**Background**
An outdoor-leisure brand sells online to people buying their first camera drone. They want to carry it in a day bag, open it in a park and film themselves. The brand needs a folding quadcopter with GPS and a camera. Its handset and viewing goggles already exist. Most returns of such goods are for transit damage, broken rotor blades and short flights.

**Goals**
- Hover for 28 minutes per charge, drawing 35 W from a 7.4 V nominal supply.
- Fold without tools, blades fitted, to within 250 x 140 x 90 mm.
- Take off at no more than 350 g.
- Send a live 1280 x 720 picture, free of visible rotor shake. The view tilts from level to straight down, also while the craft stands on a hard floor.
- Hold position by satellite outdoors, and low over the ground without it.
- Let the owner swap the battery without tools, and change a blade with a small screwdriver.

**Constraints**
- 50,000 a year.
- The handset works at 2.4 GHz and the goggles at 5 GHz. Both links must hold at 800 m in the open.
- The battery charges from an ordinary USB phone charger and must pass UN 38.3 for transport.
- Use is in dry weather, 0 to 40 °C, in wind up to 5 m/s.
- It must survive a 1 m fall in its retail box and landings at 1 m/s on paving.
- The maker is a consumer-electronics firm with tool-making, machining, plastics, sheet metal, board assembly, finishing and test. Its suppliers offer castings, extrusions, rubber goods, springs, fasteners, motors, cells, optics, radio modules, textiles and packaging.

# The design

**1. Flight time sets the rotors**
- I budget 280 g, a weight of 2.75 N.
- Four 150 mm rotors sweep 0.0177 m² each. Ideal hover power is 2.75 N x 4.0 m/s = 11 W, so 35 W allows an overall efficiency of 31%.
- With 100 mm rotors the ideal power rises to 16 W. At the same efficiency that is 53 W and 20 minutes.
- Larger rotors need motors further apart. Front and rear shafts already stand 166 mm apart, which leaves about 16 mm between the discs.
- Two 2,400 mAh cells in series hold 7.4 x 2.4 = 17.8 Wh, or 30 minutes at 35 W.

**2. Fold the arms on two levels**
- Fixed arms fail. The front motors are 234 mm apart, and their cups make that 259 mm against the 140 mm allowed.
- Arms that fold upward on level pins would put thrust on their locks: 1.6 N x 96 mm = 0.15 N m at full throttle. I use upright pins, so thrust cannot fold an arm.
- The front arms swing back 115 degrees and the rear arms swing forward 108.
- On one level they would collide. A folded front motor lies 12 mm from the rear hinge in plan, where cup and hinge eye need 19 mm.
- So the front arms sit high on the shoulders and the rear arms 29.5 mm lower. Rear arms fold first and open last, because the long front legs cross their path.

**3. Hinges that find their own open position**
- A friction joint has no definite open angle. Each pin therefore carries a spring that presses a three-toothed acetal follower on a nylon face cam.
- The cam's seat lies 4 degrees beyond the open stop, so the open arm is pressed against the stop.
- Midway up the flank, 48 N x 4.1 mm x 1.0 (39-degree flank plus friction) gives 0.2 N m. A rotor's full torque is 0.02 N m.
- The 2.97 mm pin is held at its tail and at its head, about 17 mm apart. Full thrust loads each end with roughly 150 N mm / 17 mm = 9 N. A 1 m/s landing brings about 8 N x 106 mm / 17 mm = 50 N; the ABS sockets' strength for that is still to be worked out.
- Pin head and clip hold the spring's force within the arm, so no spring pushes on the shells.

**4. Motors and loose blades**
- I estimate 6,300 rpm and 9 mN m in hover. At 9,500 rpm thrust and torque rise by (9,500/6,300)² = 2.3, to about 20 mN m.
- A 1,700 rpm/V motor gives 5.6 mN m/A, or 22 mN m at 4 A. Its continuous rating is 12 mN m.
- Each rotor has two blades on pivots 6.4 mm off the shaft. Spin flings them out, a knock swings them back, and they fold side by side.
- A 1.4 g blade pulls about 45 N at full speed. Over a 2.9 x 4.8 mm bearing that is 3 MPa.
- One cross-head screw releases a blade. A nylon patch on its thread locks it. Liquid locker would need a fresh drop at each blade change; if it were forgotten, a blade could fly off and hit someone. A patch wears, so each spare blade comes with a new screw.

**5. A camera that can look straight down**
- A lens inside the nose would see the hull when turned down, so the camera hangs under it in a barrel on a crosswise axis.
- This sets the stance. Front legs reach 52.5 mm below their cups, rear legs 15.3 mm.
- A servo rated at 10 mN m turns the head. A 5 g head with its weight 8 mm off the axis needs 0.4 mN m.
- A rigid mount would pass on the rotors' 105 to 158 Hz. Four hollow silicone dampers of 0.2 N/mm each carry 13 to 15 g at 37 to 40 Hz.

**6. A battery that slides out at the tail**
- A pack loaded from above would take the place of the GPS antenna, which needs open sky. A tunnel from the tail leaves the roof whole.
- Two squeeze latches catch behind the tail wall by up to 0.9 mm. Pushing the pack home mates its blade contacts.
- The pack is to hold its own protection, 20 A fuse, switch and micro-USB charger. Four motors at 4 A plus electronics draw about 17 A; the cells allow 24 A.

**7. Boards, air and wires**
- GPS and motor driver board lie above the battery. The flight board, video transmitter and downward flow camera lie below it.
- Copper foil lies between the GPS and the power wires that pass below it; further on they rise past its sides, unscreened. The compass sits in the nose, far from them.
- A black aluminium plate spreads the transmitter's heat over slots in the belly.
- Motor leads run through a channel in each arm and pass close to the hinge axis, so folding mostly twists them.
- An antenna stands upright in each front leg, clear of battery and boards.
- Signal sockets with unlike pins have different numbers of ways, so a lead cannot go into a wrong supply.

**Making**
- **Shells, arms, legs, camera housing:** injection-moulded ABS, mostly 1.1 mm walls. At 50,000 a year moulds suit these ribbed, hollow shapes. They ask for about 1 degree of draft, and 3 degrees where mould halves shut on each other.
- **Pack case:** moulded flame-retardant PC-ABS, welded shut.
- **Blades:** moulded PA6-GF30, with a 0.45 mm trailing edge so that it fills.
- **Lenses:** moulded blue polycarbonate.
- **Cams and followers:** moulded PA6 and acetal.
- **Hinge pins and blade screws:** cold-headed steel, nickel plated. Pins are ground; screw threads are rolled, then patched with nylon.
- **Feet and dampers:** pressed silicone.
- **Heat plate:** stamped and anodised aluminium. **Springs:** coiled wire.
- **Circuit boards:** FR4, with the parts soldered on. **GPS foil and cell pad:** cut from copper and foam sheet.
- **Bought:** motors, servo, camera, GPS, radio and sensor modules, cells, antennas, cover glass, connectors, push button, thermistor, lead sleeves, clips, 39 thread-forming screws of 1.7 mm, one of 1.2 mm and 12 motor screws.

**Assembly and service**
1. Lay the motor's leads in each arm, and the antenna's in the front ones; screw in the motor, weld on the cover, then fit leg, cam, follower, spring, pin and clip.
2. Close the camera in its housing and hang it on the frame's dampers.
3. Fit compass, lenses, light boards and battery header, then the loaded deck.
4. Press the front arms' pins into the frame.
5. Fit the belly's boards, plug in the leads with the belly open, and screw it on. Press in the rear arms' pins.
6. Lower the upper shell with the arms half folded, so that the followers can turn into their slots.
7. Fit blades and pack, calibrate and test-fly.

Six screws from below release the upper shell for repairs.

**Check against the brief**
- **28 minutes at 35 W:** a miss on paper. Even at the budgeted 280 g it would take 16.3 of the 17.8 Wh, which leaves 8% for cold, ageing and landing; a discharge test at 0 °C must show whether the cells have to grow. The pieces add up to about 320 g; hover then takes 43 W and lasts 25 minutes. The blades' thick trailing edge also costs efficiency. At 320 g the ideal power is 13.4 W. The video transmitter takes 2 W of the 35 W, so blades and motors must reach at least 13.4 W / 33 W = 41%.
- **7.4 V:** met, two 3.7 V cells in series.
- **Folded size:** met, 224 x 126 x 79 mm against 250 x 140 x 90. The front blades reach 54 mm past the latches, so the box and, in a day bag, a sleeve must protect them; the model has neither.
- **350 g:** to be weighed. 320 g leaves 30 g, but the boards are drawn bare: their soldered parts have to be added up first. Both 280 and 320 g exceed the 250 g at which many countries ease their rules.
- **Picture:** the camera gives 1280 x 720; that the transmitter sends it in full, and freedom from shake, are to be tested.
- **Tilt:** met on the floor and in level hover, 0 to 92.5 degrees to the body. Nose down into wind the view can't rise to level; the range must start higher, by a lean yet to be calculated. On the floor the craft stands 2.5 degrees nose up, so a tilt that ended at 90 degrees would stop 2.5 degrees short of straight down. The lens clears a hard floor by 3.4 mm, and by about 2.4 mm once the legs give under the weight. Grass will touch it.
- **Battery change, USB charging:** the change is met, by hand with two latches. Charging isn't shown: the circuit that lifts USB's 5 V to 8.4 V must be designed.
- **Blade change:** met, with a small cross-head screwdriver and the new screw that comes with the blade.
- **Position hold, 800 m range, wind, heat:** to be tested. Thrust is 2.3 times the weight at 280 g, and 2.0 times at 320 g. The flow camera also needs a height sensor beside it, which must be added.
- **Box fall, landings, UN 38.3:** to be tested. A landing at 1 m/s with the lens down fails on paper: legs that sag 1 mm at rest then give 1 m/s x √(0.001 m / 9.8 m/s²) = 10 mm. So the flight controller must be programmed to level the view before it lets the craft land. At the servo's 30 degrees a second that takes up to 3 s, and it leaves 13 mm under the camera. With the sag the legs give 11 mm, or 12 mm at 320 g, and the dampers let the camera sink nearly 2 mm more. The belly's tail, 9 mm up, touches first: the legs must become longer or stiffer, and the landing test must then show that camera and belly both come through. An arm yields at little more than 2 N at its motor, which spares it in a knock but lets a clumsy grip fold it; whether a stiffer spring is wanted is a question for the buyer.

**Still to be done; the model below has none of it**
Before release: bring hover down to 35 W. Trials on a thrust stand have to find blades and motors that reach the 41%, and shells and arms have to be searched for weight to save.

design.py (build123d, millimetres) builds the pieces and their assembly, and ends with product, the parts list, where each made piece names the folder of its shop programs. Its other words: bodies: what moves as one, the first standing still; joins: how the copies of a body hold; joints: a tree, each at 0 in the pose drawn; stops: copies that meet at the end of a range; followers: pushed along until they touch; springs: their two ends; cables: drawn only; order: each copy with the way it comes from, and how far; show: about six seconds of the product at work; limbs: a latch, tab or flap that bends as part of its piece; yearly: how many are made in a year; spec: the ratings, loads, sizes and flows of such a product; drives: what moves each axis; tools: tool points with their payload; balances: it walks, flies, swims or balances. Part 1 of 3:

FILE: design.py
"""Folding GPS camera quadcopter. Nose toward -y, left side toward +x; the pieces of the body share its level frame."""
import functools
import math

from build123d import *


WALL = 1.1
DRAFT, PIN_DRAFT, SHUT_OFF = 1.0, 0.6, 3.0  # degrees; the last at edges along which the mould's halves shut on each other
INSIDE_R, RIB_R, WEB_R = WALL / 2, 0.5, 0.4  # in the corners between walls, at the roots of ribs and bosses, and of the webs in the arms
GAP = 0.1  # in the seams between shells
STANCE_PITCH, STANCE_LIFT = 2.5, 7.15  # on its feet it stands nose up

# ---- Body
NOSE_Y, SHOULDER_Y, WAIST_Y, TAIL_Y = -89, -21.5, -1, 70
NOSE_SEAM_Z, BELLY_SEAM_Z, CHIN_Z, BELLY_Z = 45.7, 20, 34.5, 4.5
FLANK_Y = -0.5  # where the upper shell's flanks begin, under the shoulders
# Rows of the upper shell: y, half width and height of the chamfer's lower edge, half width and height of its upper edge
NOSE_ROWS = [(-92, 17.8, 47.3, 13.6, 49.5), (-73, 27, 50.2, 20.2, 54.6), (-55, 32.9, 52.7, 25.2, 58.5), (-39, 36.8, 54.9, 29, 61), (SHOULDER_Y, 39.6, 57.3, 32.6, 62.6)]
TAIL_ROWS = [(WAIST_Y, 27, 59.3, 22.2, 65.1), (35, 26, 58, 21.4, 64.6), (73, 24.8, 54, 19.8, 59.8)]
CROWN_ROWS = [(-96, 46.8), (-85, 51.7), (-70, 56.6), (-52, 60.8), (-34, 63.9), (-16, 65.8), (2, 66.6), (18, 66.7), (45, 65), (63, 62.6), (78, 59.7)]
CROWN_R = 180
PANEL_STEP, PANEL_RIM = 0.6, 1.2
NOSE_EDGE_Z, TAIL_EDGE_Z = 47.8, 56
CHIN_OUTLINE = [(19, -78), (23.6, -64), (26.2, -50), (27.5, -36), (27.5, SHOULDER_Y), (27.35, FLANK_Y)]
CHIN_BAND_Z, CHIN_CORNER_R, CHIN_BLEND_R = 43.2, 5, 2
BOX_TOP = [(25.4, -36.5), (27.2, FLANK_Y)]  # the lower flanks behind the camera
BOX_SEAM = [(24.6, -31), (26.9, FLANK_Y)]
BELLY_SEAM = [BOX_SEAM[0], (27.5, FLANK_Y), (25.5, TAIL_Y)]
BELLY_FLOOR = [(22.8, -25.5), (24.6, FLANK_Y), (22.6, TAIL_Y - 2)]
LUG = [(22, 34.6), (41.6, 45), (41, 62), (22, 70)]  # rear hinge lug, seen from above
LUG_EDGE_Z, LUG_TOP_Z, LUG_ROOT_Z, LUG_UNDER_Z, LUG_BLEND_R = 23.3, 26, 33.5, 9.8, 2
WINDOW = (5, 21, 27.5, 36)  # air outlet in each flank: from y, to y, from z, to z
# Rows of air slots: places across the body, width, from z, to z
BULKHEAD_INLETS, BELLY_INLETS, TAIL_OUTLETS = ((-19.3, -14.5, -9.7, 9.7, 14.5, 19.3), 1.8, 26.8, 33), ((-8.8, -4.4, 0, 4.4, 8.8), 1.8, 8, 14.5), ((-8.4, 0, 8.4), 7, 56.9, 59.4)
TAB_T, TAB_H, TAB_PLAY = 0.9, 1.4, 0.08  # tabs that line the seams up
CHARGE_LIGHT_Y, CHARGE_LIGHT_PITCH, CHARGE_LIGHTS, CHARGE_LIGHT_D = 37.5, 6.6, 5, 2.4
BADGE_Y, BADGE_W, BADGE_L, BADGE_DEPTH = -70, 17, 21, 0.15
LENS_ORIGIN, LENS_ANGLE = (27, -73, NOSE_SEAM_Z), 73
LENS_TOP = [(0, 0), (1.2, 2), (13, 4.6), (26.2, 5.6), (27.4, 4.6), (27.6, 0)]
LENS_BOTTOM = [(27.6, 0), (26, -1.4), (13, -2.6), (1.4, -1.3), (0, 0)]

# ---- Thread-forming screws and their bosses
SCREW_D, SCREW_HEAD_D, SCREW_HEAD_H = 1.7, 3.2, 1.4
PILOT_D, CLEAR_D, BOSS_D, WELL_D, WELL_OUTER_D = 1.36, 2, 3.8, 3.7, 5.8
NOSE_SCREW, SHOULDER_SCREW, FRAME_BOSS_Z = (16.2, -84.4), (22.5, -41), 44.2
LUG_SCREW = (26.6, 64)
BELLY_SCREWS = [(19, -14), (14, 63)]

# ---- Arms
FRONT_HINGE, FRONT_LENGTH, FRONT_OPEN, FRONT_FOLD = (32.4, -29.4, 42), 95.6, -27.8, 114.7  # folded, the motor's cup lies on the flank
REAR_HINGE, REAR_LENGTH, REAR_OPEN, REAR_FOLD = (33, 55, 12.5), 85, 26, -108
EYE_R, TIP_HALF, TAPER_FROM, RIB_X = 6.5, 5.3, 15, 12.5
FRONT_EYE_H, REAR_EYE_H, FRONT_CUP_H, REAR_CUP_H = 10.5, 7.3, 10.3, 12.5
# Rows of an arm's top: distance from the hinge, height of the leading edge, place and height of the ridge
FRONT_TOP = [(-9, FRONT_EYE_H, 5, FRONT_EYE_H), (11, FRONT_EYE_H, 5, FRONT_EYE_H), (18, 10.3, 5.2, 15.3), (73, 8.2, 0, 9.4), (82.5, FRONT_CUP_H, 0, FRONT_CUP_H), (112, FRONT_CUP_H, 0, FRONT_CUP_H)]
REAR_TOP = [(-9, REAR_EYE_H, 2, REAR_EYE_H), (16.5, REAR_EYE_H, 2, REAR_EYE_H), (22, 9.2, 2, 10.5), (61, 8.8, 2, 9.9), (72, REAR_CUP_H, 2, REAR_CUP_H), (101, REAR_CUP_H, 2, REAR_CUP_H)]
CUP_D, CUP_BORE, CUP_DEPTH, CUP_FLOOR, CUP_BLEND_R = 24.6, 21.6, 3.8, 1.4, 12
HINGE_PLAY, STOP_GAP, SWING_GAP, EYE_TOP = 0.2, 0.03, 0.3, 1.6
FRONT_NOTCH, REAR_NOTCH = 165, 218  # where the wires leave the eye
COVER_SHORT_OF_MOTOR, COVER_T, COVER_SEAT, STRIP_H, STRIP_HALF = 11.6, 1.1, 0.6, 2.1, 4
FRONT_STRIP, REAR_STRIP = (28, 63.5), (20.5, 58.5)
LEG_SCREW, LEG_HEAD_DROP = 14.4, 3.3
LEG_HEAD = [(6.4, 5.6), (11.5, 6), (17.6, 3.5)]  # half outline, from the motor's axis
LEG_END = [(7, 3.8), (11.2, 4.2), (14.6, 3)]
FRONT_LEG_H, REAR_LEG_H, LEG_PLATE, FOOT_H = 48.5, 11.3, 1.6, 4
LEG_BORE = (7.7, 12.6, 2.6)  # from, to, half width
FOOT_PLUG, FOOT_BARB, LEG_WELL_D, LEG_WELL_FLOOR = 2.5, 0.5, 5.4, 1
ANTENNA_D, ANTENNA_L, ANTENNA_X = 2.4, 28, 11.06

# ---- Hinges: on each pin a spring presses a follower, keyed in the upper shell, on the arm's face cam
PIN_D, PIN_BORE, PIN_PRESS, PIN_TAIL, PIN_HEAD_D, PIN_HEAD_H, PIN_HEAD_PLAY = 2.97, 3, 0.04, 3.5, 7.2, 0.7, 0.06  # a ground pin in a reamed bore
E_CLIP_D, E_CLIP_T, GROOVE_D, GROOVE_W = 6, 0.6, 2.3, 0.8  # DIN 6799, size 2.3; the groove is as wide as the narrowest grinding wheel
HUB_D, BUSH_D, BUSH_H, BUSH_R = 5.6, 4.8, 3.8, 0.3
FRONT_CAM_Z, REAR_CAM_Z = 7.1, 5.8  # the cam's crests, above the arm's underside
CAM_D, CAM_H, CAM_FLOOR, CAM_KEY, CAM_CHAMFER = 10.4, 1.9, 1, (1.8, 0.8), 0.4
GATE_FLAT = 4.6  # from the axis: a flat on cam and follower keeps the gate's vestige 0.7 off the well's wall
LOBES, LOBE_HALF, LOBE_DEPTH, LOBE_TIP, LOBE_RIM = 3, 24, 1.4, 10, 5  # degrees, but for the depth: flanks of 39 degrees, with round tips and rims
OVER_STOP = 4  # degrees by which the cam's seat lies beyond the open stop; it lies 1.3 (front) and 8 (rear) beyond the folded stop
FOLLOWER_T, TOOTH_R, PRONG_R, PRONG_W, PRONG_H, PRONG_PLAY, KEY_FACE = 1, 3.1, 3.75, 3.5, 4.5, 0.08, 3.6
SPRING_D, SPRING_WIRE, SPRING_COILS, SPRING_FITTED, SPRING_FREE = 7, 1, 2, 6.2, 7.8  # 38 N seated, 58 N on the crests; greased, it holds 0.2 N m, ten times a rotor's full torque

# ---- Motors and blades
BELL_D, BELL_FROM, MOTOR_H, MOTOR_BOLT_R, MOTOR_CLEAR_D = 23, 4.5, 13, 6, 2.3
MOTOR_SCREW_HEAD, MOTOR_PLUG_WAY = (5, 0.8), (2.8, 10.4)  # wafer heads; the slot that the leads' plug passes
STATOR_D, STATOR_Z, STATOR_H, SLOTS, MAGNETS, SHAFT_D = 18, 5.2, 4, 9, 12, 2
BLADE_PIVOT_R, ROOT_D, ROOT_H, BLADE_SEAT, BLADE_PLAY = 6.4, 7, 6.3, 0.5, 0.15
SHOULDER_D, BLADE_HEAD_D, BLADE_HEAD_H, BLADE_THREAD, THREAD_RELIEF = 2.9, 5.2, 1, 2.9, 0.5
# Rows of a blade: distance from its pivot, place and height of the leading edge, of the trailing edge, thickness
BLADE_ROWS = [(2.2, 2.3, 4.6, -2.3, 3.3, 1.9), (6, 4.4, 5.1, -4.2, 2.3, 1.65), (11, 7, 5.3, -6.6, 1.1, 1.4), (17, 8.5, 5.2, -8.3, 0.4, 1.3), (24, 8.5, 4.7, -9, -0.5, 1.25), (35, 7.2, 3.7, -8.6, -0.7, 1.2),
              (47, 5.4, 2.8, -7.4, -0.3, 1.15), (58, 4, 2.1, -5.9, 0.1, 1.1), (64, 3.2, 1.8, -3.9, 0.5, 1.05), (68.5, 2.4, 1.6, 0.2, 1.2, 0.9)]
# Control points of the aerofoil, from its round nose: place along the chord, share of the camber, share of the thickness
AEROFOIL = [(0, 0, 0), (0, 0, 0.7), (0.2, 1.2, 0.42), (0.97, 1, 0.64), (1, 0, 0)]
BLADE_CAMBER, TRAILING_EDGE = 0.07, 0.45  # the tail tapers late and ends in a land, so that it fills
BLADE_SWING = (127.8, 131.9)  # ahead of and behind the radial line, until it meets its neighbour's root
REAR_BLADES_OUT, REAR_STAGGER = 14, 35  # stowed, the blades splay from the arm and their roots stand askew, to clear the chin
BLADE_RECESS = (2.6, 0.7, 1.4)  # the screw's cross: span, width, depth
ROTOR_POSES = {"front left": (187, 62, -120), "front right": (166, 124, -26), "rear left": (217, -25, 135), "rear right": (268, -164, 10)}

# ---- Camera
CAMERA_AXIS, CAMERA_TILT = (0, -57.5, 14.7), 27
COLLAR_W, COLLAR_H, CHEEK_EDGE_R = 1.1, 0.6, 1
BARREL_R, BARREL_HALF, BARREL_BACK, CHEEK_R, CHEEK_HALF, SLOT_HALF = 10.8, 18.4, 9.5, 7.6, 21, 7.3
NECK_R, NECK_END, CAMERA_SCREW = 9.3, 20.5, (4.9, 15)
DRUM_R, DRUM_HALF, SNOUT_D, BEZEL_D, BEZEL_FROM, LENS_FACE = 9.2, 6.9, 11, 14, 12.8, 20
CAMERA_PAD_Z, CAMERA_BOSS_Z = 9.5, 4.3
MODULE_BARREL_D, MODULE_BASE, MODULE_END = 8, (8.5, 3.4, 6.4), 18
GLASS_D, GLASS_T, GLASS_SEAT = 9.6, 0.7, 1
TRUNNION_D, SPLINE_D, SPLINE_FLAT, SPLINE_END = 6, 3, 1.1, 3.6
SADDLE_X, SADDLE_T, THRUST_D, THRUST_PLAY = 8.4, 1.3, 7.4, 0.2  # the saddle's inner face, and the trunnion's shoulder that runs beside it
HORN_SCREW, HORN_WALL = (1.2, 4), 1
SERVO = (7.6, 17, -4.5, 8, 3.1)  # from x, to x, from y, to y, half thickness
LEAD_WAY, LEAD_SLIT = 3.2, 1.2  # the leads are laid into their holes from the side, plugs and all
HEAD_PINS, HOUSING_PIN, DOWEL_D, DOWEL_H, DOWEL_PRESS = [(3.4, 5.8), (3.4, -5.8)], (13.5, -7.6), 1.4, 2, 0.05
CARRIER_Z, DAMPERS = 40, [(14, -44.5), (14, -64)]
DAMPER_D, DAMPER_WALL, DAMPER_NECK_D, DAMPER_COLLAR = 9.6, 0.55, 4, (5.2, 0.6)  # Shore 30 A: 0.2 N/mm each, 40 Hz under the camera

# ---- Battery pack
PACK_HALF, PACK_FRONT, PACK_END, PACK_Z, PACK_RIM_Z, PACK_WALL, PACK_PLAY = 18, -12, 76.5, 26.4, 50.1, 1, 0.15
CELL, CELL_PAD = (32, 77, 8.3), (14, 60, 3)  # the pad is squeezed to 2, and leaves the cells room to swell
CELL_Y, PACK_BOARD_Z, PACK_BOARD = 35, 46, (26, 86, 0.8)
LATCH_X, LATCH_T, LATCH_ROOT_Y, LATCH_END_Y, LATCH_Z, LATCH_PAD_Z, LATCH_CATCH, LATCH_GAP = 20, 2.1, 51, 81, 38, 35, 0.9, 0.3
LATCH_PAD_R, GAP_STRIP = 2.5, (21.6, 23.6, 70.4, 72.6, 28, 53.5)  # the strip that hides the gap beside the pack: from and to x, y and z
USB_X, LAMP_X, BUTTON_X, BUTTON_Y, BUTTON, BUTTON_PLAY = -7.5, -1.5, 6, 73, (10, 3.2, 1.8), 0.25  # the button's width, length and height above the lid
SWITCH_H, SWITCH_TRAVEL, PLUG, PLUG_FUNNEL = 1.9, 0.25, (14, 6, 5), 0.6
THERMISTOR, THERMISTOR_AT, THERMISTOR_HOLE = (3.6, 12, 0.5), (-9.4, 34), (1.8, 44)

# ---- Tunnel, deck and electronics
FLOOR_Z, DECK_Z, BOARD_Z, LOWER_BOARD_Z = PACK_Z - WALL, 51.3, 55.8, 10.3
DECK_SCREWS, DECK_EAR_D = [(21.4, -7), (21.2, 39)], 4.6
DECK_NOSE_SCREW, DECK_FOOT_Z = (4.2, -32.2), 41  # ahead of the GPS, a well of the deck stands on a post of the frame
DRIVER_BOARD, DRIVER_Y, DRIVER_HOLES = (38, 66, 0.8), 33, (15.5, 29.5)
FLIGHT_BOARD, FLIGHT_Y, FLIGHT_HOLES = (38, 36, 0.8), 40, (15.5, 14.5)
VIDEO_BOARD, VIDEO_Y, VIDEO_HOLES, VIDEO_ANTENNA = (29, 30, 1), -7, (11.5, 12), (-7.5, -10.5)
GPS_BOARD, GPS_Y, GPS_HOLES = (28, 28, 1), -16, (11.5, 11.5)
FLOW_Y, FLOW_HOLE_X, COMPASS_Y, COMPASS_HOLE_X, COMPASS_Z = 15, 8, -73, 7, 40.5
LIGHT_BOARD, LIGHT_BOARD_BACK, LIGHT_BOARD_Z = (22, 8, 0.8), 6.4, 46
GPS_SHIELD, CAN_H, CORNER_R = (17, 26, 0.05), 1.6, 2
SPREADER, SPREADER_T, SPREADER_HOLE_D, FLOW_SLOT = [(15.4, -24), (15.4, -10), (21.5, -10), (21.5, 22)], 0.3, 4.6, (14, 7.8)  # its half outline; the slot's centres and width
SLEEVE, FRONT_CLIP, REAR_CLIP = (4.6, 2, 4), (19.5, -32.5), (22.4, 54)  # the motors' leads are held there
HEADER_EAR_X, HEADER_Y, HEADER_Z, POLE_X = 10, -15.6, 41, 3
# Where the leads meet the boards, from each board's centre
MOTOR_SOCKET_X, PHASE_PITCH, CHANNEL_Y, BATTERY_HOLE, HARNESS_SOCKET = 18.2, 2, (-16, 14), (9, -29.5), (14.4, -1.5)
FLIGHT_SOCKETS = {"video": (-8.7, -14.6), "flow": (0, -14.6), "compass": (8.2, -14.6), "left light": (15.6, -8.5), "harness": (15.6, 2), "right light": (-15.6, -8.5), "servo": (-15.6, -1.7), "GPS": (-15.6, 6.7), "antenna": (9.8, -8.5)}
LIGHT_HOLE, CELL_HOLE, TAP_HOLE = (1.8, 2), (10.2, -40.4), (10.2, -36.6)

TAIL_OPENING, POCKET_TOP = LATCH_X + LATCH_T + LATCH_GAP, FRONT_HINGE[2] + FRONT_EYE_H + HINGE_PLAY
TOOTH_H, SEATED_RISE = LOBE_DEPTH * (1 - LOBE_TIP / 2 / LOBE_HALF), LOBE_DEPTH * OVER_STOP / LOBE_HALF
SPRING_FOOT = SEATED_RISE + FOLLOWER_T  # above the crests, as is the next
PIN_TOP = SPRING_FOOT + SPRING_FITTED + PIN_HEAD_H
BUTTON_FLANGE = PACK_RIM_Z - BUTTON_PLAY - (PACK_BOARD_Z + PACK_BOARD[2] + SWITCH_H)
SHOULDER_H = ROOT_H - BLADE_SEAT - BLADE_HEAD_H + BLADE_PLAY


# ---------------------------------------------------------------- drafted solids
def lean(height, degrees=DRAFT):
    return abs(height) * math.tan(math.radians(degrees))


def polar(r, degrees, centre=(0, 0)):
    return (centre[0] + r * math.cos(math.radians(degrees)), centre[1] + r * math.sin(math.radians(degrees)))


def symmetric(half):
    """A closed outline from its +x half, which runs toward +y."""
    return [*half, *((-x, y) for x, y in reversed(half))]


def pairs(*points):
    return [(side * x, y) for x, y in points for side in (1, -1)]


def corners(holes, y):
    return pairs((holes[0], y - holes[1]), (holes[0], y + holes[1]))


def diagonal(holes, y):
    return [(holes[0], y - holes[1]), (-holes[0], y + holes[1])]


def inset(points, by):
    """The outline with each side moved inward."""
    points = [Vector(*p) for p in points]
    way = math.copysign(1, sum(a.cross(b).Z for a, b in zip(points, points[1:] + points[:1])))
    moved = []
    for a, b, c in zip(points[-1:] + points[:-1], points, points[1:] + points[:1]):
        m, n = (Vector(0, 0, way).cross(side.normalized()) for side in (b - a, c - b))
        moved.append(tuple(b + (m + n) * (by / (1 + m.dot(n))))[:2])
    return moved


def stack(*rings, radius=0.0):
    """A faceted solid through outlines at several heights, whose corners may be rounded."""
    wires = [Wire.make_polygon([(x, y, z) for x, y in points]) for points, z in rings]
    return Solid.make_loft([w.fillet_2d(radius, w.vertices()) if radius else w for w in wires], ruled=True)


def prism(points, z0, z1, draft=DRAFT):
    """The outline at z0, narrowing toward z1."""
    return stack((points, z0), (inset(points, lean(z1 - z0, draft)), z1))


def pad(x0, x1, y0, y1, z0, z1, draft=DRAFT):
    return prism([(x0, y0), (x1, y0), (x1, y1), (x0, y1)], z0, z1, draft)


def rib(a, b, thickness, z0, z1, draft=0.5):
    a, b = Vector(*a), Vector(*b)
    side = Vector(0, 0, thickness / 2).cross((b - a).normalized())
    return prism([tuple(p)[:2] for p in (a - side, b - side, b + side, a + side)], z0, z1, draft)


def rod(start, way, length, d0, d1=None):
    plane = Plane(origin=start, z_dir=way)
    return Solid.make_cylinder(d0 / 2, length, plane) if d1 in (None, d0) else Solid.make_cone(d0 / 2, d1 / 2, length, plane)


def post(at, d, z0, z1, draft=DRAFT):
    """A round post or core pin of diameter d at z0, narrowing toward z1."""
    return rod((at[0], at[1], z0), (0, 0, math.copysign(1, z1 - z0)), abs(z1 - z0), d, d - 2 * lean(z1 - z0, draft))


def socket(at, d, mouth, end, lead=0.3):
    """A cored hole with a lead-in at its mouth."""
    way = math.copysign(1, end - mouth)
    return turned([(0, mouth - way * 0.1), (d / 2 + lead + 0.1, mouth - way * 0.1), (d / 2, mouth + way * lead), (d / 2 - lean(end - mouth, PIN_DRAFT), end), (0, end)], at)


def pilot(at, mouth, end):
    return socket(at, PILOT_D, mouth, end, 0.2)


def turned(profile, at=(0, 0)):
    """A solid of revolution about an upright axis, from points (r, z)."""
    return Solid.revolve(Face(Wire.make_polygon([(r, 0, z) for r, z in profile])), 360, Axis.Z).translate((at[0], at[1], 0))


def pin_socket(hinge):
    """The seat of a hinge's clip, and the undrafted hole that grips the pin's tail."""
    seat, end, r, room = hinge[2] - E_CLIP_T, hinge[2] - PIN_TAIL - 0.1, (PIN_D - PIN_PRESS) / 2, E_CLIP_D / 2 + 0.3
    return turned([(0, hinge[2]), (room, hinge[2]), (room, seat), (r + 0.3, seat), (r, seat - 0.3), (r, end), (0, end)], hinge)


def well(at, seat, mouth):
    """The room for a screw's head and the driver, and its clearance hole."""
    way = math.copysign(1, seat - mouth)
    return [post(at, WELL_D, seat, mouth, -PIN_DRAFT), post(at, CLEAR_D, seat - way * 0.5, seat + way * 2.5, 0)]


def rounded_pad(width, length, radius, at, z0, z1, draft=DRAFT):
    rings = []
    for z, less in ((z0, 0), (z1, lean(z1 - z0, draft))):
        ring = Wire.make_rect(width - 2 * less, length - 2 * less)
        rings.append(ring.fillet_2d(radius - less, ring.vertices()).translate((at[0], at[1], z)))
    return Solid.make_loft(rings, ruled=True)


def both(*solids):
    return [*solids, *(s.mirror(Plane.YZ) for s in solids)]


def common(a, *others):
    """What a has in common with all the others."""
    for other in others:
        a = Compound((a & other).solids())
    return a


def level(edge, *heights):
    """Whether the edge lies flat at one of the heights."""
    return any(all(abs((edge @ t).Z - z) < 0.01 for t in (0, 0.5, 1)) for z in heights)


def crease(solid, edge):
    """The angle by which the solid's skin turns at the edge."""
    normals = [f.normal_at(edge @ 0.5) for f in solid.faces() if edge in f.edges()]
    return normals[0].get_angle(normals[-1])


def round_end(solid, z, radius=INSIDE_R):
    """The solid with its edges at that height rounded."""
    return solid.fillet(radius, [e for e in solid.edges() if level(e, z)])


def profile_x(points, radius=0.0):
    """A side view, drawn out across the body."""
    ring = Wire.make_polygon([(-60, y, z) for y, z in points])
    return Solid.extrude(Face(ring.fillet_2d(radius, ring.vertices()) if radius else ring), (120, 0, 0))


def on_arm(hinge, heading, along, across):
    return polar(across, heading + 90, polar(along, heading, hinge))


# ---------------------------------------------------------------- the body's skin
@functools.cache
def crown(drop=0.0):
    """All that lies under the doubly curved top."""
    sag, wires = CROWN_R - math.sqrt(CROWN_R ** 2 - 50 ** 2), []
    for y, z in CROWN_ROWS:
        a, b = (-50, y, z - drop - sag), (50, y, z - drop - sag)
        wires.append(Wire([Edge.make_three_point_arc(a, (0, y, z - drop), b), *Wire.make_polygon([b, (50, y, 0), (-50, y, 0), a], close=False).edges()]))
    return Solid.make_loft(wires)


def tail_facet_y(z):
    return TAIL_Y - 0.4 - (z - TAIL_EDGE_Z) * 0.7


def bulkhead_y(z):
    """The bulkhead and the belly's front lie in one sloping plane."""
    return BOX_SEAM[0][1] + (BOX_TOP[0][1] - BOX_SEAM[0][1]) * (z - BELLY_SEAM_Z) / (CHIN_Z - BELLY_SEAM_Z)


def frame_end_y(z):
    """The frame's flanks end at the upper shell's, in a seam that leans aft toward the belly"""
    return FLANK_Y - 3 * GAP + (POCKET_TOP - z) * math.tan(math.radians(SHUT_OFF))


def behind_frame_end(z0, z1):
    return profile_x([(frame_end_y(z0), z0), (120, z0), (120, z1), (frame_end_y(z1), z1)])


def air_slots(row, wall_y):
    """Slots through a sloping wall, whose outer face lies at wall_y(z)."""
    places, width, z0, z1 = row
    y0, y1 = sorted((wall_y(z0), wall_y(z1)))
    return [pad(x - width / 2, x + width / 2, y0 - 2, y1 + 2, z0, z1, 0) for x in places]


def hull_section(row, wall, bottom):
    """Flanks and chamfers; the chamfers run on past the crown."""
    y, side, side_z, rim, rim_z = row
    over = 3.5 / (rim_z - side_z)
    half = [(side + lean(side_z - bottom), bottom), (side, side_z), (rim - (side - rim) * over, rim_z + 3.5)]
    ring = Wire.make_polygon([(x, y, bottom if z < side_z - 9 else z) for x, z in inset(symmetric(half), wall)])
    return ring.fillet_2d(max(2 - wall, 0.6), [v for v in ring.vertices() if abs(v.Z - side_z) < 2])


@functools.cache
def hull(wall=0.0):
    """The upper shell's outer body or, with a wall, the room in it."""
    bottom = BELLY_SEAM_Z - (wall > 0)
    shoulder, waist = (SHOULDER_Y - wall * 0.3, *NOSE_ROWS[-1][1:]), (WAIST_Y - wall * 0.9, *TAIL_ROWS[0][1:])
    reaches = [[*NOSE_ROWS[:-1], shoulder], [shoulder, waist], [waist, *TAIL_ROWS[1:]]]
    nose, middle, tail = (Solid.make_loft([hull_section(row, wall * (1 if row in TAIL_ROWS else 1.08), bottom) for row in rows]) for rows in reaches)
    body = nose.fuse(middle, tail).solid()
    if not wall:
        body = body.fillet(4, [e for e in body.edges() if abs(e.center().Y - SHOULDER_Y) < 0.01 and abs(e.center().X) > 20])
    side_view = [(NOSE_Y - lean(NOSE_EDGE_Z - NOSE_SEAM_Z + 45), 0.7), (TAIL_Y + 0.2, 0.7), *((tail_facet_y(z), z) for z in (TAIL_EDGE_Z, 80)), (NOSE_Y + 36, 80), (NOSE_Y, NOSE_EDGE_Z)]
    body = common(body, profile_x(inset(side_view, wall), 1.5 * (not wall)), crown(wall + PANEL_STEP if wall else 0)).solid()
    if wall == WALL:  # round inside corners along the rear deck, round the tail and across the nose
        tail = [e for e in body.edges() if e.center().Y > 0 and e.center().Z > BELLY_SEAM_Z and crease(body, e) > 25]
        body = body.fillet(INSIDE_R, [*tail, body.edges().filter_by(Axis.X).filter_by_position(Axis.Z, NOSE_SEAM_Z, NOSE_EDGE_Z).sort_by(Axis.Y)[0]])
    if not wall:
        body = body.cut(*both(rib((17.4, NOSE_Y - 2.3), (23, NOSE_Y + 1.6), 2.4, 60, 10, DRAFT), rib((22.6, TAIL_Y + 2.9), (28.4, TAIL_Y - 2.9), 2.4, 70, 10, 0.7))).solid()
    return body


def panel_recess():
    """The top panel lies a step below its rim."""
    nose = [(15.4, -84.7), *((rim - PANEL_RIM, y) for y, _, _, rim, _ in NOSE_ROWS[1:])]
    tail = [*((rim - PANEL_RIM, y) for y, _, _, rim, _ in TAIL_ROWS[:-1]), (18.8, 62)]
    edges = [Edge.make_spline([(*p, 44) for p in nose]), Edge.make_line((*nose[-1], 44), (*tail[0], 44)), Edge.make_spline([(*p, 44) for p in tail])]
    back = Edge.make_spline([(*tail[-1], 44), (14, 65, 44), (0, 66, 44), (-14, 65, 44), (-tail[-1][0], tail[-1][1], 44)])
    ring = Wire([*edges, back, *(e.mirror(Plane.YZ) for e in edges), Edge.make_line((*nose[0], 44), (-nose[0][0], nose[0][1], 44))])
    return Solid.extrude(Face(ring), (0, 0, 30)) - crown(PANEL_STEP)


def lens_plane():
    """x along the left lens toward the tail, y up, z outward."""
    return Plane(origin=LENS_ORIGIN, x_dir=(*polar(1, LENS_ANGLE), 0), z_dir=(*polar(1, LENS_ANGLE - 90), 0))


def lens_body(z0, z1, grow=0.0):
    """The lens's outline, from z0 to z1 across the wall."""
    p = [(*q, z0) for q in inset(LENS_TOP + LENS_BOTTOM[1:-1], -grow)]
    arcs = [Edge.make_three_point_arc(*p[1:4]), Edge.make_three_point_arc(*p[6:9])]
    lines = [Edge.make_line(p[i], p[j]) for i, j in ((0, 1), (3, 4), (4, 5), (5, 6), (8, 0))]
    return Solid.extrude(Face(Wire(arcs + lines)), (0, 0, z1 - z0))


def lens_windows():
    return both(lens_plane().location * lens_body(-2.5, 4, 0.12))


def swing_room(hinge, heading, fold, z1, gap, folded_draft):
    """What an arm's root sweeps, with a gap at both ends of its way."""
    way, shut, z0 = math.copysign(1, fold), heading + fold, hinge[2] - HINGE_PLAY

    def ring(z):
        opened, folded = (way * (EYE_R + gap + lean(z - z0, draft)) for draft in (SHUT_OFF, folded_draft))
        far = 36 + lean(z - z0, SHUT_OFF)
        return [hinge[:2], on_arm(hinge, heading, 0, -opened), on_arm(hinge, heading, far, -opened), polar(1.4 * far, heading + fold / 2, hinge), on_arm(hinge, shut, far, folded), on_arm(hinge, shut, 0, folded)], z
    return [stack(ring(z0), ring(z1)), post(hinge, 2 * EYE_R + 0.8, z0, z1, -0.5)]


def front_swing_rooms():
    return both(*swing_room(FRONT_HINGE, FRONT_OPEN, FRONT_FOLD, 60, SWING_GAP, 0.5))


def rear_swing_rooms():
    """Their straight sides are the rear arms' stops."""
    return both(*swing_room(REAR_HINGE, REAR_OPEN, REAR_FOLD, BELLY_SEAM_Z + 1, STOP_GAP, SHUT_OFF))


def shoulder_pockets():
    """The front arms' way through the upper shell's sides; it rises outward over their ridges."""
    top = POCKET_TOP
    funnel = turned([(0, 10), (60, 10), (60, top + 5.1), (17.3, top + 5.1), (10.6, top), (0, top)], FRONT_HINGE)
    front = on_arm(FRONT_HINGE, FRONT_OPEN, 0, -EYE_R - 0.1)
    sweep = prism([front, on_arm(FRONT_HINGE, FRONT_OPEN, 30, -EYE_R - 0.1), (60, FLANK_Y), (24, FLANK_Y), (24, front[1])], top, 15, -SHUT_OFF)
    return both(common(sweep.fuse(prism([(24, SHOULDER_Y - 4), (60, SHOULDER_Y - 4), (60, FLANK_Y), (24, FLANK_Y)], top, 60, SHUT_OFF)), funnel))


def under_nose():
    return pad(-70, 70, -120, FLANK_Y - 0.3, NOSE_SEAM_Z, 5, -0.6)


def tail_opening():
    """The latches catch behind its sides, whose outer edges are bevelled, more and more toward the belly."""
    def ring(z):
        inner, outer, face = TAIL_OPENING + lean(DECK_Z - z, 0.6), TAIL_OPENING + 0.1 + lean(DECK_Z - z, SHUT_OFF), TAIL_Y - 0.5 + lean(DECK_Z - z, 0.6)
        return symmetric([(inner, TAIL_Y - 4), (inner, face - 0.3), (outer, face), (outer, TAIL_Y + 40)]), z
    return stack(ring(DECK_Z), ring(BELLY_SEAM_Z - 1))


def flank_window(x0, x1):
    y0, y1, z0, z1 = WINDOW
    return Plane.YZ.location * rounded_pad(y1 - y0, z1 - z0, 2, ((y0 + y1) / 2, (z0 + z1) / 2), x0, x1, -2)


def upper_lug(wall=0.0):
    plan = inset(LUG, wall)
    (x0, y0), (_, y3) = plan[0], plan[3]
    shoulder = inset(plan, 2.2)
    root = [(x0, y0 + 4), (x0 + 3 - wall, y0 + 7), (x0 + 3 - wall, y3 - 16), (x0, y3 - 13)]
    reach = lambda ring: [(18 - wall, ring[0][1] - 2), *ring[1:3], (18 - wall, ring[3][1])]
    drop = wall * 0.6
    lug = stack((reach(inset(plan, -0.1)), BELLY_SEAM_Z - (wall > 0)), (reach(plan), LUG_EDGE_Z - drop), (reach(shoulder), LUG_TOP_Z - drop), (reach(root), LUG_ROOT_Z - drop * 1.5), radius=2.4 - wall)
    return round_end(lug, LUG_EDGE_Z - drop) if wall == WALL else lug


def lug_root(edge):
    """Whether the edge is one in which a lug meets the flank."""
    middle = edge @ 0.5
    return LUG[0][1] - 2 < middle.Y < LUG[3][1] - 1 and BELLY_SEAM_Z + 0.1 < middle.Z < LUG_ROOT_Z and 25 < abs(middle.X) < 27 and all(hull().distance_to(edge @ t) < 0.01 for t in (0, 1))


def lower_lug(wall=0.0):
    plan = inset(LUG, wall)
    under = [plan[0], (plan[1][0] - 15, plan[1][1] - 3), (plan[2][0] - 15, plan[2][1] + 1), plan[3]]
    reach = lambda ring, dy: [(18 - wall, ring[0][1] + dy - 2), *ring[1:3], (18 - wall, ring[3][1] - dy)]
    return stack((reach(inset(plan, -0.1), 0), BELLY_SEAM_Z + (wall > 0)), (reach(inset(plan, 0.15), 0), LUG_UNDER_Z + wall * 0.8), (reach(under, 3), BELLY_Z + 1 + wall), radius=2.4 - wall)


def chin_ring(half, z, radius):
    """The chin's outline at one height, with round front corners."""
    corner, ahead = Vector(*half[0], z), (Vector(*half[1]) - Vector(*half[0])).normalized()
    a, b = corner - Vector(radius, 0, 0), corner + ahead * radius
    blend, side = Edge.make_bezier(a, corner, b), Edge.make_spline([b, *((*p, z) for p in half[1:-1])])
    rest = Wire.make_polygon([(*half[-2], z), (*half[-1], z), (-half[-1][0], half[-1][1], z), (-half[-2][0], half[-2][1], z)], close=False)
    return Wire([Edge.make_line((-a.X, a.Y, z), a), blend, side, *rest.edges(), side.mirror(Plane.YZ), blend.mirror(Plane.YZ)])


@functools.cache
def chin(wall=0.0):
    """The bowl under the nose; with a wall, its room, which is open above and behind."""
    seam = [(19.4, NOSE_Y), *((side + 0.1, y) for y, side, *_ in NOSE_ROWS[1:]), (27.7, FLANK_Y)]
    rings = []
    for half, z, less, radius in ((CHIN_OUTLINE, CHIN_Z + wall, wall * 0.45, CHIN_CORNER_R), (seam, CHIN_BAND_Z + wall * 0.4, wall + 0.2, 1.2), (seam, NOSE_SEAM_Z - GAP + 1.5 * (wall > 0), wall, 1.2)):
        half = inset(symmetric(half), less)[:len(half)]
        half[-1] = (half[-1][0] - wall * 0.6, frame_end_y(z) + wall)
        rings.append(chin_ring(half, z, radius - wall * 0.6))
    bowl = Solid.make_loft(rings, ruled=True)
    return bowl.fillet(CHIN_BLEND_R - wall, bowl.edges().group_by(Axis.Z)[0])


def waist_box(wall, z0, z1):
    """The lower flanks and the bulkhead behind the camera, between two heights."""
    def ring(z):
        t = (z - BELLY_SEAM_Z) / (CHIN_Z - BELLY_SEAM_Z)
        half = [(a[0] + t * (b[0] - a[0]), a[1] + t * (b[1] - a[1])) for a, b in zip(BOX_SEAM, BOX_TOP)]
        half = inset(symmetric(half), wall)[:2]
        return symmetric([half[0], (half[1][0], frame_end_y(z) + wall)]), z
    return stack(ring(z0), ring(z1))


def open_room(room, z):
    """A room that is open behind, with round corners at its floor or roof, which lies at z, and at its front."""
    rear = room.faces().sort_by(Axis.Y)[-1].edges()
    return room.fillet(INSIDE_R, [e for e in room.edges() if e not in rear and (level(e, z) or abs((e % 0.5).Z) > 0.5)])


def belly_body(wall=0.0):
    seam, floor = inset(symmetric(BELLY_SEAM), wall), inset(symmetric(BELLY_FLOOR), wall)
    return stack((inset(floor, 1 - wall * 0.4), BELLY_Z + wall), (floor, BELLY_Z + 1 + wall * 0.6), (seam, BELLY_SEAM_Z + (wall > 0)))


def prong_angles():
    return [180 + 360 / LOBES * k for k in range(LOBES)]


def hinge_boss(hinge, cam_z):
    """The upper shell's boss over a hinge, with a lug round each prong of the follower"""
    face = hinge[2] + cam_z + KEY_FACE
    lugs = [rib(hinge[:2], polar(CAM_D / 2 + 1.1, angle, hinge), PRONG_W + 1.9, face, face + 14, -PIN_DRAFT) for angle in prong_angles()]
    boss = post(hinge, PIN_HEAD_D + 2, face, face + 14, -PIN_DRAFT).fuse(*lugs)
    return boss.fillet(WALL, [e for e in boss.edges() if not level(e, face, face + 14) and math.dist(tuple(e.center())[:2], hinge[:2]) < CAM_D / 2 and crease(boss, e) > 25])


def hinge_pocket(hinge, cam_z):
    """In that boss: the room for the spring, which ends as the seat of the pin's head, and the prongs' slots"""
    crests, r = hinge[2] + cam_z, (PIN_HEAD_D + PIN_HEAD_PLAY) / 2
    face, end, top = crests + KEY_FACE, crests + PIN_TOP + 0.05, crests + TOOTH_H + FOLLOWER_T + PRONG_H + 0.1
    bore = turned([(0, face - 0.1), (r + 0.45, face - 0.1), (r + 0.05, face + 0.3), (r, end - 0.22), (r - 0.22, end), (0, end)], hinge)
    slots = [rib(polar(2, angle, hinge), polar(CAM_D, angle, hinge), PRONG_W + PRONG_PLAY, crests + SPRING_FOOT, top) for angle in prong_angles()]
    return [bore, *(common(slot, post(hinge, CAM_D + 0.2, face - 0.1, top + 1, PIN_DRAFT)) for slot in slots)]


def seam_tab(a, b, z0, seam):
    """From a to b along the inside of a wall that lies to the right: it rises past the seam, and ends in a lead-in."""
    a, b = Vector(*a), Vector(*b)
    out = (b - a).normalized().cross(Vector(0, 0, 1))
    ring = lambda outer, inner, end: [tuple(p)[:2] for p in (a + out * outer + (b - a) * end, b + out * outer - (b - a) * end, b + out * inner - (b - a) * end, a + out * inner + (b - a) * end)]
    back = -TAB_PLAY - TAB_T
    return stack((ring(-TAB_PLAY + 0.1, back - 0.1, 0), z0), (ring(-TAB_PLAY, back, 0.03), seam + TAB_H - 0.5), (ring(-TAB_PLAY - 0.3, back + 0.02, 0.05), seam + TAB_H))


def charge_lights():
    return [(0, CHARGE_LIGHT_Y + k * CHARGE_LIGHT_PITCH) for k in range(CHARGE_LIGHTS)]


# ---------------------------------------------------------------- shells
def make_upper_shell():
    with BuildPart() as shell:
        add([hull(), *both(upper_lug())])
        fillet([e for e in shell.edges() if lug_root(e)], LUG_BLEND_R)
        add([hull(WALL), *both(upper_lug(WALL))], mode=Mode.SUBTRACT)
        add(panel_recess(), mode=Mode.SUBTRACT)
        add(rounded_pad(BADGE_W, BADGE_L, 4, (0, BADGE_Y), 45, 70, 0) - crown(PANEL_STEP + BADGE_DEPTH), mode=Mode.SUBTRACT)
        add([under_nose(), tail_opening()], mode=Mode.SUBTRACT)
        add(shoulder_pockets(), mode=Mode.SUBTRACT)
        add(lens_windows(), mode=Mode.SUBTRACT)
        add([*both(flank_window(23, 32)), *air_slots(TAIL_OUTLETS, tail_facet_y)], mode=Mode.SUBTRACT)
        # Bosses for the screws and the hinges
        inside, in_lug = hull(WALL / 2), upper_lug(WALL / 2)
        bosses = [post(NOSE_SCREW, BOSS_D, FRAME_BOSS_Z, 56, -DRAFT), post(SHOULDER_SCREW, BOSS_D, FRAME_BOSS_Z, 66, -PIN_DRAFT)]
        bosses += [hinge_boss(FRONT_HINGE, FRONT_CAM_Z), rib(FRONT_HINGE[:2], (42, FRONT_HINGE[1]), 1, POCKET_TOP + 0.5, 66, -0.5)]
        # The open front arm lies flat on a buttress, which is tied to the pin's boss
        behind = lean(NOSE_SEAM_Z - FRONT_HINGE[2]) - EYE_R - STOP_GAP - WALL / 2
        start, end = (on_arm(FRONT_HINGE, FRONT_OPEN, along, behind) for along in (4, 12))
        bosses += [rib(start, end, WALL, NOSE_SEAM_Z, 66, -DRAFT), rib(FRONT_HINGE[:2], on_arm(FRONT_HINGE, FRONT_OPEN, 5, behind), 1, POCKET_TOP + 0.5, 66, -0.5)]
        add(both(*(common(boss, inside) for boss in bosses)))
        fillet([e for e in shell.edges() if e.is_closed and e.center().Z > POCKET_TOP and math.dist((abs(e.center().X), e.center().Y), SHOULDER_SCREW) < BOSS_D], RIB_R)
        bosses = [hinge_boss(REAR_HINGE, REAR_CAM_Z), post(LUG_SCREW, BOSS_D, BELLY_SEAM_Z, 36, -DRAFT), rib(REAR_HINGE[:2], (43, REAR_HINGE[1]), 1, REAR_HINGE[2] + REAR_CAM_Z + KEY_FACE + 0.5, 36, -0.5)]
        add(both(*(common(boss, in_lug) for boss in bosses)))
        holes = [pilot(NOSE_SCREW, FRAME_BOSS_Z, 48.6), pilot(SHOULDER_SCREW, FRAME_BOSS_Z, 56), pilot(LUG_SCREW, BELLY_SEAM_Z, 24.8)]
        add(both(*holes, *hinge_pocket(FRONT_HINGE, FRONT_CAM_Z), *hinge_pocket(REAR_HINGE, REAR_CAM_Z)), mode=Mode.SUBTRACT)
        add([post(at, CHARGE_LIGHT_D, 58, 68, -DRAFT) for at in charge_lights()], mode=Mode.SUBTRACT)
    return shell.part


def light_board_plane():
    """The light board's underside, behind the left lens."""
    lens = lens_plane()
    return Plane(origin=lens.from_local_coords((14, LIGHT_BOARD_Z - NOSE_SEAM_Z, -LIGHT_BOARD_BACK)), x_dir=lens.x_dir, z_dir=lens.z_dir)


def light_board_posts():
    """Two slotted posts for each light board, and their slots."""
    place = Location((*tuple(light_board_plane().origin)[:2], 0), LENS_ANGLE)
    end, t, foot = LIGHT_BOARD[0] / 2, LIGHT_BOARD[2], LIGHT_BOARD_Z - LIGHT_BOARD[1] / 2
    posts = [pad(way * (end - 1), way * (end + 1.25), -t - 1.2, 1.2, LIGHT_BOARD_Z + 1, CHIN_Z, -0.5) for way in (1, -1)]
    return [place * p for p in posts], place * pad(-end - 0.15, end + 0.15, -t - 0.1, 0.1, foot, foot + 8, -0.5)


def floor_windows():
    """The way for the cables in front of the pack, and the windows under it: place, width, length."""
    return [(-24.5, 42, 10), (-2.5, 31, 17), (19.5, 31, 22), (46.5, 31, 26), (60, 22, 13)]


def deck_post_hollows():
    """The tall posts are cored from below."""
    return [post(at, 2.3, FLOOR_Z - 0.1, FLOOR_Z + 12, PIN_DRAFT) for at in DECK_SCREWS]


def frame_root(edge):
    """Whether the edge is the root of a boss, of the tail plate, of the pack's stop or of the bulkhead's box, or a corner of the tunnel."""
    middle = edge @ 0.5
    boss = edge.is_closed and level(edge, FLOOR_Z, CHIN_Z + WALL)
    tail_plate = level(edge, FLOOR_Z) and abs(middle.X) < 1 and middle.Y > TAIL_Y - 2
    stop = level(edge, PACK_Z) and edge.length > 5 and all(abs((edge @ t).Y - PACK_FRONT + 1.4) < 0.2 for t in (0, 1))
    tunnel_corner = edge.length > 10 and abs(abs(middle.X) - PACK_HALF) < 0.2 and abs(middle.Y - PACK_FRONT) < 0.2
    return boss or tail_plate or stop or tunnel_corner or (level(edge, CHIN_Z) and waist_box(0, BELLY_SEAM_Z, CHIN_Z + 1).shell().distance_to(middle) < 0.01)

def make_main_frame():
    seat, top = FRONT_HINGE[2] - E_CLIP_T, FLOOR_Z + WALL
    side, stop_y = PACK_HALF - lean(PACK_RIM_Z - top + 0.5, 0.5) + PACK_PLAY, PACK_FRONT - 0.1
    with BuildPart() as frame:
        add([chin(), waist_box(0, BELLY_SEAM_Z, CHIN_Z + CHIN_BLEND_R)])
        under_floor = symmetric([(BOX_SEAM[0][0] - WALL + 0.1, BOX_SEAM[0][1] + 0.9), (BOX_SEAM[1][0] - WALL + 0.2, 3)])
        add([chin(WALL), open_room(waist_box(WALL, top, CHIN_Z + 2), top), open_room(prism(under_floor, BELLY_SEAM_Z - 1, FLOOR_Z), FLOOR_Z)], mode=Mode.SUBTRACT)
        # Inner walls of the hinge pockets
        shut = FRONT_OPEN + FRONT_FOLD
        (x0, y0), (x1, y1) = (on_arm(FRONT_HINGE, shut, along, EYE_R + SWING_GAP) for along in (7.5, 15))
        fence = prism([(x0 + 0.6, y0), (x1 + 0.6, y1), (27.3, 2), (25.4, 2), (x1 - 1.6, y1), (x0 - 1.6, y0)], top - 0.5, 52, 0.5) - behind_frame_end(BELLY_SEAM_Z, 60)
        add(both(common(fence, waist_box(WALL / 2, FLOOR_Z, CHIN_Z + 1).fuse(chin(WALL / 2), pad(0, 60, -60, 9, CHIN_BAND_Z + 0.5, 60)))))
        add(front_swing_rooms(), mode=Mode.SUBTRACT)
        add([*lens_windows(), *air_slots(BULKHEAD_INLETS, bulkhead_y)], mode=Mode.SUBTRACT)
        add(common(seam_tab((-9, NOSE_Y + WALL), (9, NOSE_Y + WALL), CHIN_BAND_Z - 3, NOSE_SEAM_Z - 0.3), chin(WALL / 2)))
        # Battery tunnel: the floor that the pack slides on, side walls, front stop and tail plate
        add(pad(-side - 1.7, side + 1.7, -3, TAIL_Y - 0.5, FLOOR_Z, top, 0))
        add(both(*(pad(side, side + 1.7, y0, y1, top - 0.5, DECK_Z, 0.5) for y0, y1 in ((stop_y - 1.3, DECK_SCREWS[0][1] + 2.5), (DECK_SCREWS[1][1] - 2.5, DECK_SCREWS[1][1] + 2.5)))))
        add(pad(-side - 1.25, side + 1.25, stop_y - 1, TAIL_Y - 0.6, top - 0.5, top + 3, 0.5) - round_end(pad(-side - 0.05, side + 0.05, stop_y, TAIL_Y + 2, top, top + 4, -0.5), top))
        add(both(pad(PLUG[0] / 2 + 0.4, side + 1, stop_y - 1.4, stop_y + 0.1, top - 0.5, HEADER_Z + 2, 0.5)))
        add(pad(-PLUG[0] / 2 - 1, PLUG[0] / 2 + 1, stop_y - 1.2, stop_y + 0.05, top - 0.5, top + 4, 0.5))
        add(pad(-TAIL_OPENING, TAIL_OPENING, TAIL_Y - 1.4, TAIL_Y - 0.1, FLOOR_Z + WALL / 2, BELLY_SEAM_Z + GAP, 0.5))
        add(both(pad(side, TAIL_OPENING, TAIL_Y - 1.4, TAIL_Y - 0.1, FLOOR_Z + WALL / 2, LATCH_Z - 0.3, 0.5)))
        add([rounded_pad(w, l, 2, (0, y), FLOOR_Z - 1, top + 1, 0) for y, w, l in floor_windows()], mode=Mode.SUBTRACT)
        # Forks for the rear motors' leads
        x, y = REAR_CLIP
        add(both(pad(side + 1, x + 1.2, y - 3.8, y + 3.8, FLOOR_Z, top, 0) - rounded_pad(SLEEVE[1] + 2.06, SLEEVE[0] + 0.06, 0.9, (x + 1, y), FLOOR_Z - 1, top + 1, 0)))
        # Bosses
        inside = chin(WALL / 2)
        posts, slot = light_board_posts()
        wells = [post(at, WELL_OUTER_D, FRAME_BOSS_Z, CHIN_Z, -PIN_DRAFT) for at in (NOSE_SCREW, SHOULDER_SCREW)]
        wells.append(prism([(NOSE_SCREW[0] - 2, NOSE_Y), (24, NOSE_Y), (24, NOSE_SCREW[1] + 1), (NOSE_SCREW[0], NOSE_SCREW[1] + 1), (NOSE_SCREW[0] - 2, NOSE_SCREW[1])], FRAME_BOSS_Z, CHIN_Z, -0.5))
        add(both(*(common(boss, inside) for boss in wells)))
        add(both(*(common(p, inside.fuse(pad(0, 40, -90, -30, NOSE_SEAM_Z - 3, 60, 0))) for p in posts)))
        add(both(post(FRONT_HINGE, E_CLIP_D, seat - 1, FRONT_HINGE[2] - PIN_TAIL - WALL, 1), post(FRONT_HINGE, E_CLIP_D, seat - 1, seat, 1)))
        add(both(post((COMPASS_HOLE_X, COMPASS_Y), BOSS_D, COMPASS_Z, CHIN_Z + 0.5, -DRAFT), post((HEADER_EAR_X, HEADER_Y), BOSS_D + 0.2, HEADER_Z, top - 0.5, -PIN_DRAFT), rib((HEADER_EAR_X, HEADER_Y), (HEADER_EAR_X, stop_y - 0.7), 2.4, HEADER_Z - 0.5, top - 0.5, -0.5)))
        for at in DECK_SCREWS:
            add(both(post(at, BOSS_D, DECK_Z, FLOOR_Z, -PIN_DRAFT), rib(at, (side + 0.9, at[1]), 2.6, DECK_Z - 0.5, FLOOR_Z, -0.5)))
        add(common(post(DECK_NOSE_SCREW, BOSS_D, DECK_FOOT_Z, FLOOR_Z, -PIN_DRAFT), waist_box(WALL / 2, top - 0.5, DECK_FOOT_Z + 1)))
        add(both(*(post(at, BOSS_D, BELLY_SEAM_Z, FLOOR_Z + 0.5, -DRAFT) for at in BELLY_SCREWS)))
        fillet([e for e in frame.edges() if frame_root(e)], RIB_R)
        holes = [*well(NOSE_SCREW, FRAME_BOSS_Z - WALL, CHIN_Z - 1), *well(SHOULDER_SCREW, FRAME_BOSS_Z - WALL, CHIN_Z - 1), pin_socket(FRONT_HINGE), slot]
        holes += [pilot((COMPASS_HOLE_X, COMPASS_Y), COMPASS_Z, CHIN_Z + WALL), pilot((HEADER_EAR_X, HEADER_Y), HEADER_Z, HEADER_Z - 12), *(pilot(at, DECK_Z, DECK_Z - 12) for at in DECK_SCREWS)]
        holes += [*(pilot(at, BELLY_SEAM_Z, FLOOR_Z) for at in BELLY_SCREWS), *(post(at, DAMPER_NECK_D, CHIN_Z - 1, CHIN_Z + 2, 0) for at in DAMPERS)]
        add([*both(*holes, *deck_post_hollows()), pilot(DECK_NOSE_SCREW, DECK_FOOT_Z, DECK_FOOT_Z - 12)], mode=Mode.SUBTRACT)
        # The way for the carrier's wells and, ahead of them, for the plugs of the camera's leads
        add(rounded_pad(2 * CAMERA_SCREW[0] + 8.6, 12.6, 4, (0, CAMERA_AXIS[1] + CAMERA_SCREW[1] - 2), CHIN_Z - 1, CHIN_Z + 2, 0), mode=Mode.SUBTRACT)
    return frame.part


def lower_board_posts():
    return [*corners(FLIGHT_HOLES, FLIGHT_Y), *diagonal(VIDEO_HOLES, VIDEO_Y), *pairs((FLOW_HOLE_X, FLOW_Y))]


def belly_vents():
    """Under the heat spreader and the flight board"""
    rows = [(range(-2, 3), y, length) for y, length in ((VIDEO_Y - 6, 10), (VIDEO_Y + 6, 10), (FLIGHT_Y - 7, 12), (FLIGHT_Y + 7, 12))]
    rows += [((-4, -3, 3, 4), VIDEO_Y, 16), ((-5, -4, 4, 5), FLOW_Y, 12)]
    return [rounded_pad(1.8, length, 0.8, (k * 3.4, y), BELLY_Z - 1, BELLY_Z + 2, 0) for columns, y, length in rows for k in columns]


def belly_tabs():
    """Inside the frame's and the upper shell's flanks."""
    inner = inset(symmetric(BELLY_SEAM), WALL)
    along = lambda k, t: tuple(a + t * (b - a) for a, b in zip(inner[k], inner[k + 1]))
    room = belly_body(WALL / 2).fuse(pad(-40, 40, -40, 80, BELLY_SEAM_Z - 0.5, 30, 0))
    return both(*(common(seam_tab(along(k, t0), along(k, t1), BELLY_SEAM_Z - 9, BELLY_SEAM_Z), room) for k, t0, t1 in ((0, 0.15, 0.3), (1, 0.04, 0.1), (1, 0.33, 0.39))))


def make_belly():
    seat, floor = REAR_HINGE[2] - E_CLIP_T, BELLY_Z + WALL
    with BuildPart() as belly:
        add([belly_body(), *both(lower_lug())])
        add([belly_body(WALL), *both(lower_lug(WALL))], mode=Mode.SUBTRACT)
        # Screw wells, the wedges that stop the open arms, hinge seats, board posts, vents and the flow camera's window
        add(both(common(post(LUG_SCREW, WELL_OUTER_D, BELLY_SEAM_Z, BELLY_Z, -PIN_DRAFT), lower_lug(WALL / 2))))
        add(both(rib(LUG_SCREW, (LUG_SCREW[0] + 1.25, LUG_SCREW[1] + 2.95), 3.4, BELLY_SEAM_Z - 0.5, LUG_UNDER_Z + 0.5, -0.5)))
        wedge = [LUG_SCREW, *(on_arm(REAR_HINGE, REAR_OPEN, along, EYE_R - 1) for along in (1.5, 11)), (LUG_SCREW[0] + 2, TAIL_Y)]
        add(both(common(prism(wedge, BELLY_SEAM_Z - 0.3, BELLY_Z, -0.5), lower_lug(WALL / 2))))
        add(rear_swing_rooms(), mode=Mode.SUBTRACT)
        add([*both(common(post(REAR_HINGE, E_CLIP_D, seat, BELLY_Z, -DRAFT), lower_lug(WALL / 2))), *belly_tabs()])
        add([post(at, WELL_OUTER_D, BELLY_SEAM_Z, floor - 0.5, -PIN_DRAFT) for at in pairs(*BELLY_SCREWS)])
        add([post(at, BOSS_D, LOWER_BOARD_Z, floor - 0.5, -DRAFT) for at in lower_board_posts()])
        add([hole for at in pairs(LUG_SCREW, *BELLY_SCREWS) for hole in well(at, BELLY_SEAM_Z - WALL, BELLY_Z - 1)], mode=Mode.SUBTRACT)
        add([pilot(at, LOWER_BOARD_Z, floor) for at in lower_board_posts()], mode=Mode.SUBTRACT)
        add(both(pin_socket(REAR_HINGE)), mode=Mode.SUBTRACT)
        add([*belly_vents(), *air_slots(BELLY_INLETS, bulkhead_y), post((0, FLOW_Y), 8, BELLY_Z - 0.5, floor + 0.5, 25)], mode=Mode.SUBTRACT)
    return belly.part


def deck_posts():
    return [*corners(DRIVER_HOLES, DRIVER_Y), *diagonal(GPS_HOLES, GPS_Y)]


def make_deck():
    """The tunnel's roof, which carries the driver board and the GPS"""
    half, top = PACK_HALF + 1.7, DECK_Z + WALL
    with BuildPart() as deck:
        with BuildSketch(Plane.XY.offset(DECK_Z)):
            Polygon(*symmetric([(14, GPS_Y - 14), (14, PACK_FRONT - 1.5), (half, PACK_FRONT - 1.5), (half, TAIL_Y - 3)]), align=None)
            for x, y in DECK_SCREWS:
                with Locations((0, y)):
                    SlotCenterToCenter(2 * x, DECK_EAR_D)
            with Locations((DECK_NOSE_SCREW[0] + 3.3, DECK_NOSE_SCREW[1] + 0.8)):
                RectangleRounded(13, 8, 2)
            with Locations(*pairs(*DECK_SCREWS)):
                Circle(CLEAR_D / 2, mode=Mode.SUBTRACT)
            with Locations(*pairs((FRONT_CLIP[0] - 1.5, FRONT_CLIP[1] + 1.6))):
                RectangleRounded(10.6, 5.4, 1)
            with Locations(*pairs((FRONT_CLIP[0], FRONT_CLIP[1] - 1))):
                RectangleRounded(SLEEVE[0] + 0.06, SLEEVE[1] + 2.06, 0.9, mode=Mode.SUBTRACT)
            with Locations((0, 19), (0, 46)):
                RectangleRounded(32, 24, 3, mode=Mode.SUBTRACT)
            with Locations((0, 58)):
                RectangleRounded(24, 12, 3, mode=Mode.SUBTRACT)
            with Locations((0, GPS_Y)):
                RectangleRounded(GPS_SHIELD[0] - 3, GPS_SHIELD[1] - 4, 2, mode=Mode.SUBTRACT)
        extrude(amount=WALL)
        add([post(at, BOSS_D, BOARD_Z, top - 0.2, -DRAFT) for at in deck_posts()])
        add(both(pad(half - 1.4, half - 0.4, DRIVER_Y - 26, DRIVER_Y + 26, top - 0.2, top + 1, 0.5)))
        add(post(DECK_NOSE_SCREW, WELL_OUTER_D, DECK_FOOT_Z, DECK_Z, -PIN_DRAFT))
        add([*(pilot(at, BOARD_Z, DECK_Z - 0.2) for at in deck_posts()), *well(DECK_NOSE_SCREW, DECK_FOOT_Z + WALL, top + 0.1)], mode=Mode.SUBTRACT)
    return deck.part


@functools.cache
def make_left_lens():
    length = LENS_TOP[-1][0]
    with BuildPart() as lens:
        add(lens_body(-1.2, 3))
        with BuildSketch(Plane.XZ):
            with BuildLine():
                ThreePointArc((-1, 0.2), (length / 2, 1.4), (length + 1, 0.2))
                Polyline((length + 1, 0.2), (length + 1, -4), (-1, -4), (-1, 0.2))
            make_face()
        extrude(amount=10, both=True, mode=Mode.INTERSECT)
        add(lens_body(-2.2, -1.2, 0.7) & Solid.make_box(length - 4, 20, 5, Plane((2, -1.2, -4))))  # flange behind the wall
        add(rounded_pad(17, 3.4, 1.2, (15, 1.5), -2.3, -0.5, 5), mode=Mode.SUBTRACT)  # hollow back
    return lens.part


def mirrored(part, plane):
    with BuildPart() as other:
        add(part)
        mirror(about=plane, mode=Mode.REPLACE)
    return other.part


def make_right_lens():
    return mirrored(make_left_lens(), Plane.YZ)


# ---------------------------------------------------------------- arms: x from the hinge to the motor, z = 0 the underside
def beam_half(along, length):
    return EYE_R + (TIP_HALF - EYE_R) * max(along - TAPER_FROM, 0) / (length - 20 - TAPER_FROM)


def blend_start(length):
    """Where the beam begins to widen into the cup."""
    return length - math.sqrt((CUP_D / 2 + CUP_BLEND_R) ** 2 - (TIP_HALF + CUP_BLEND_R) ** 2)
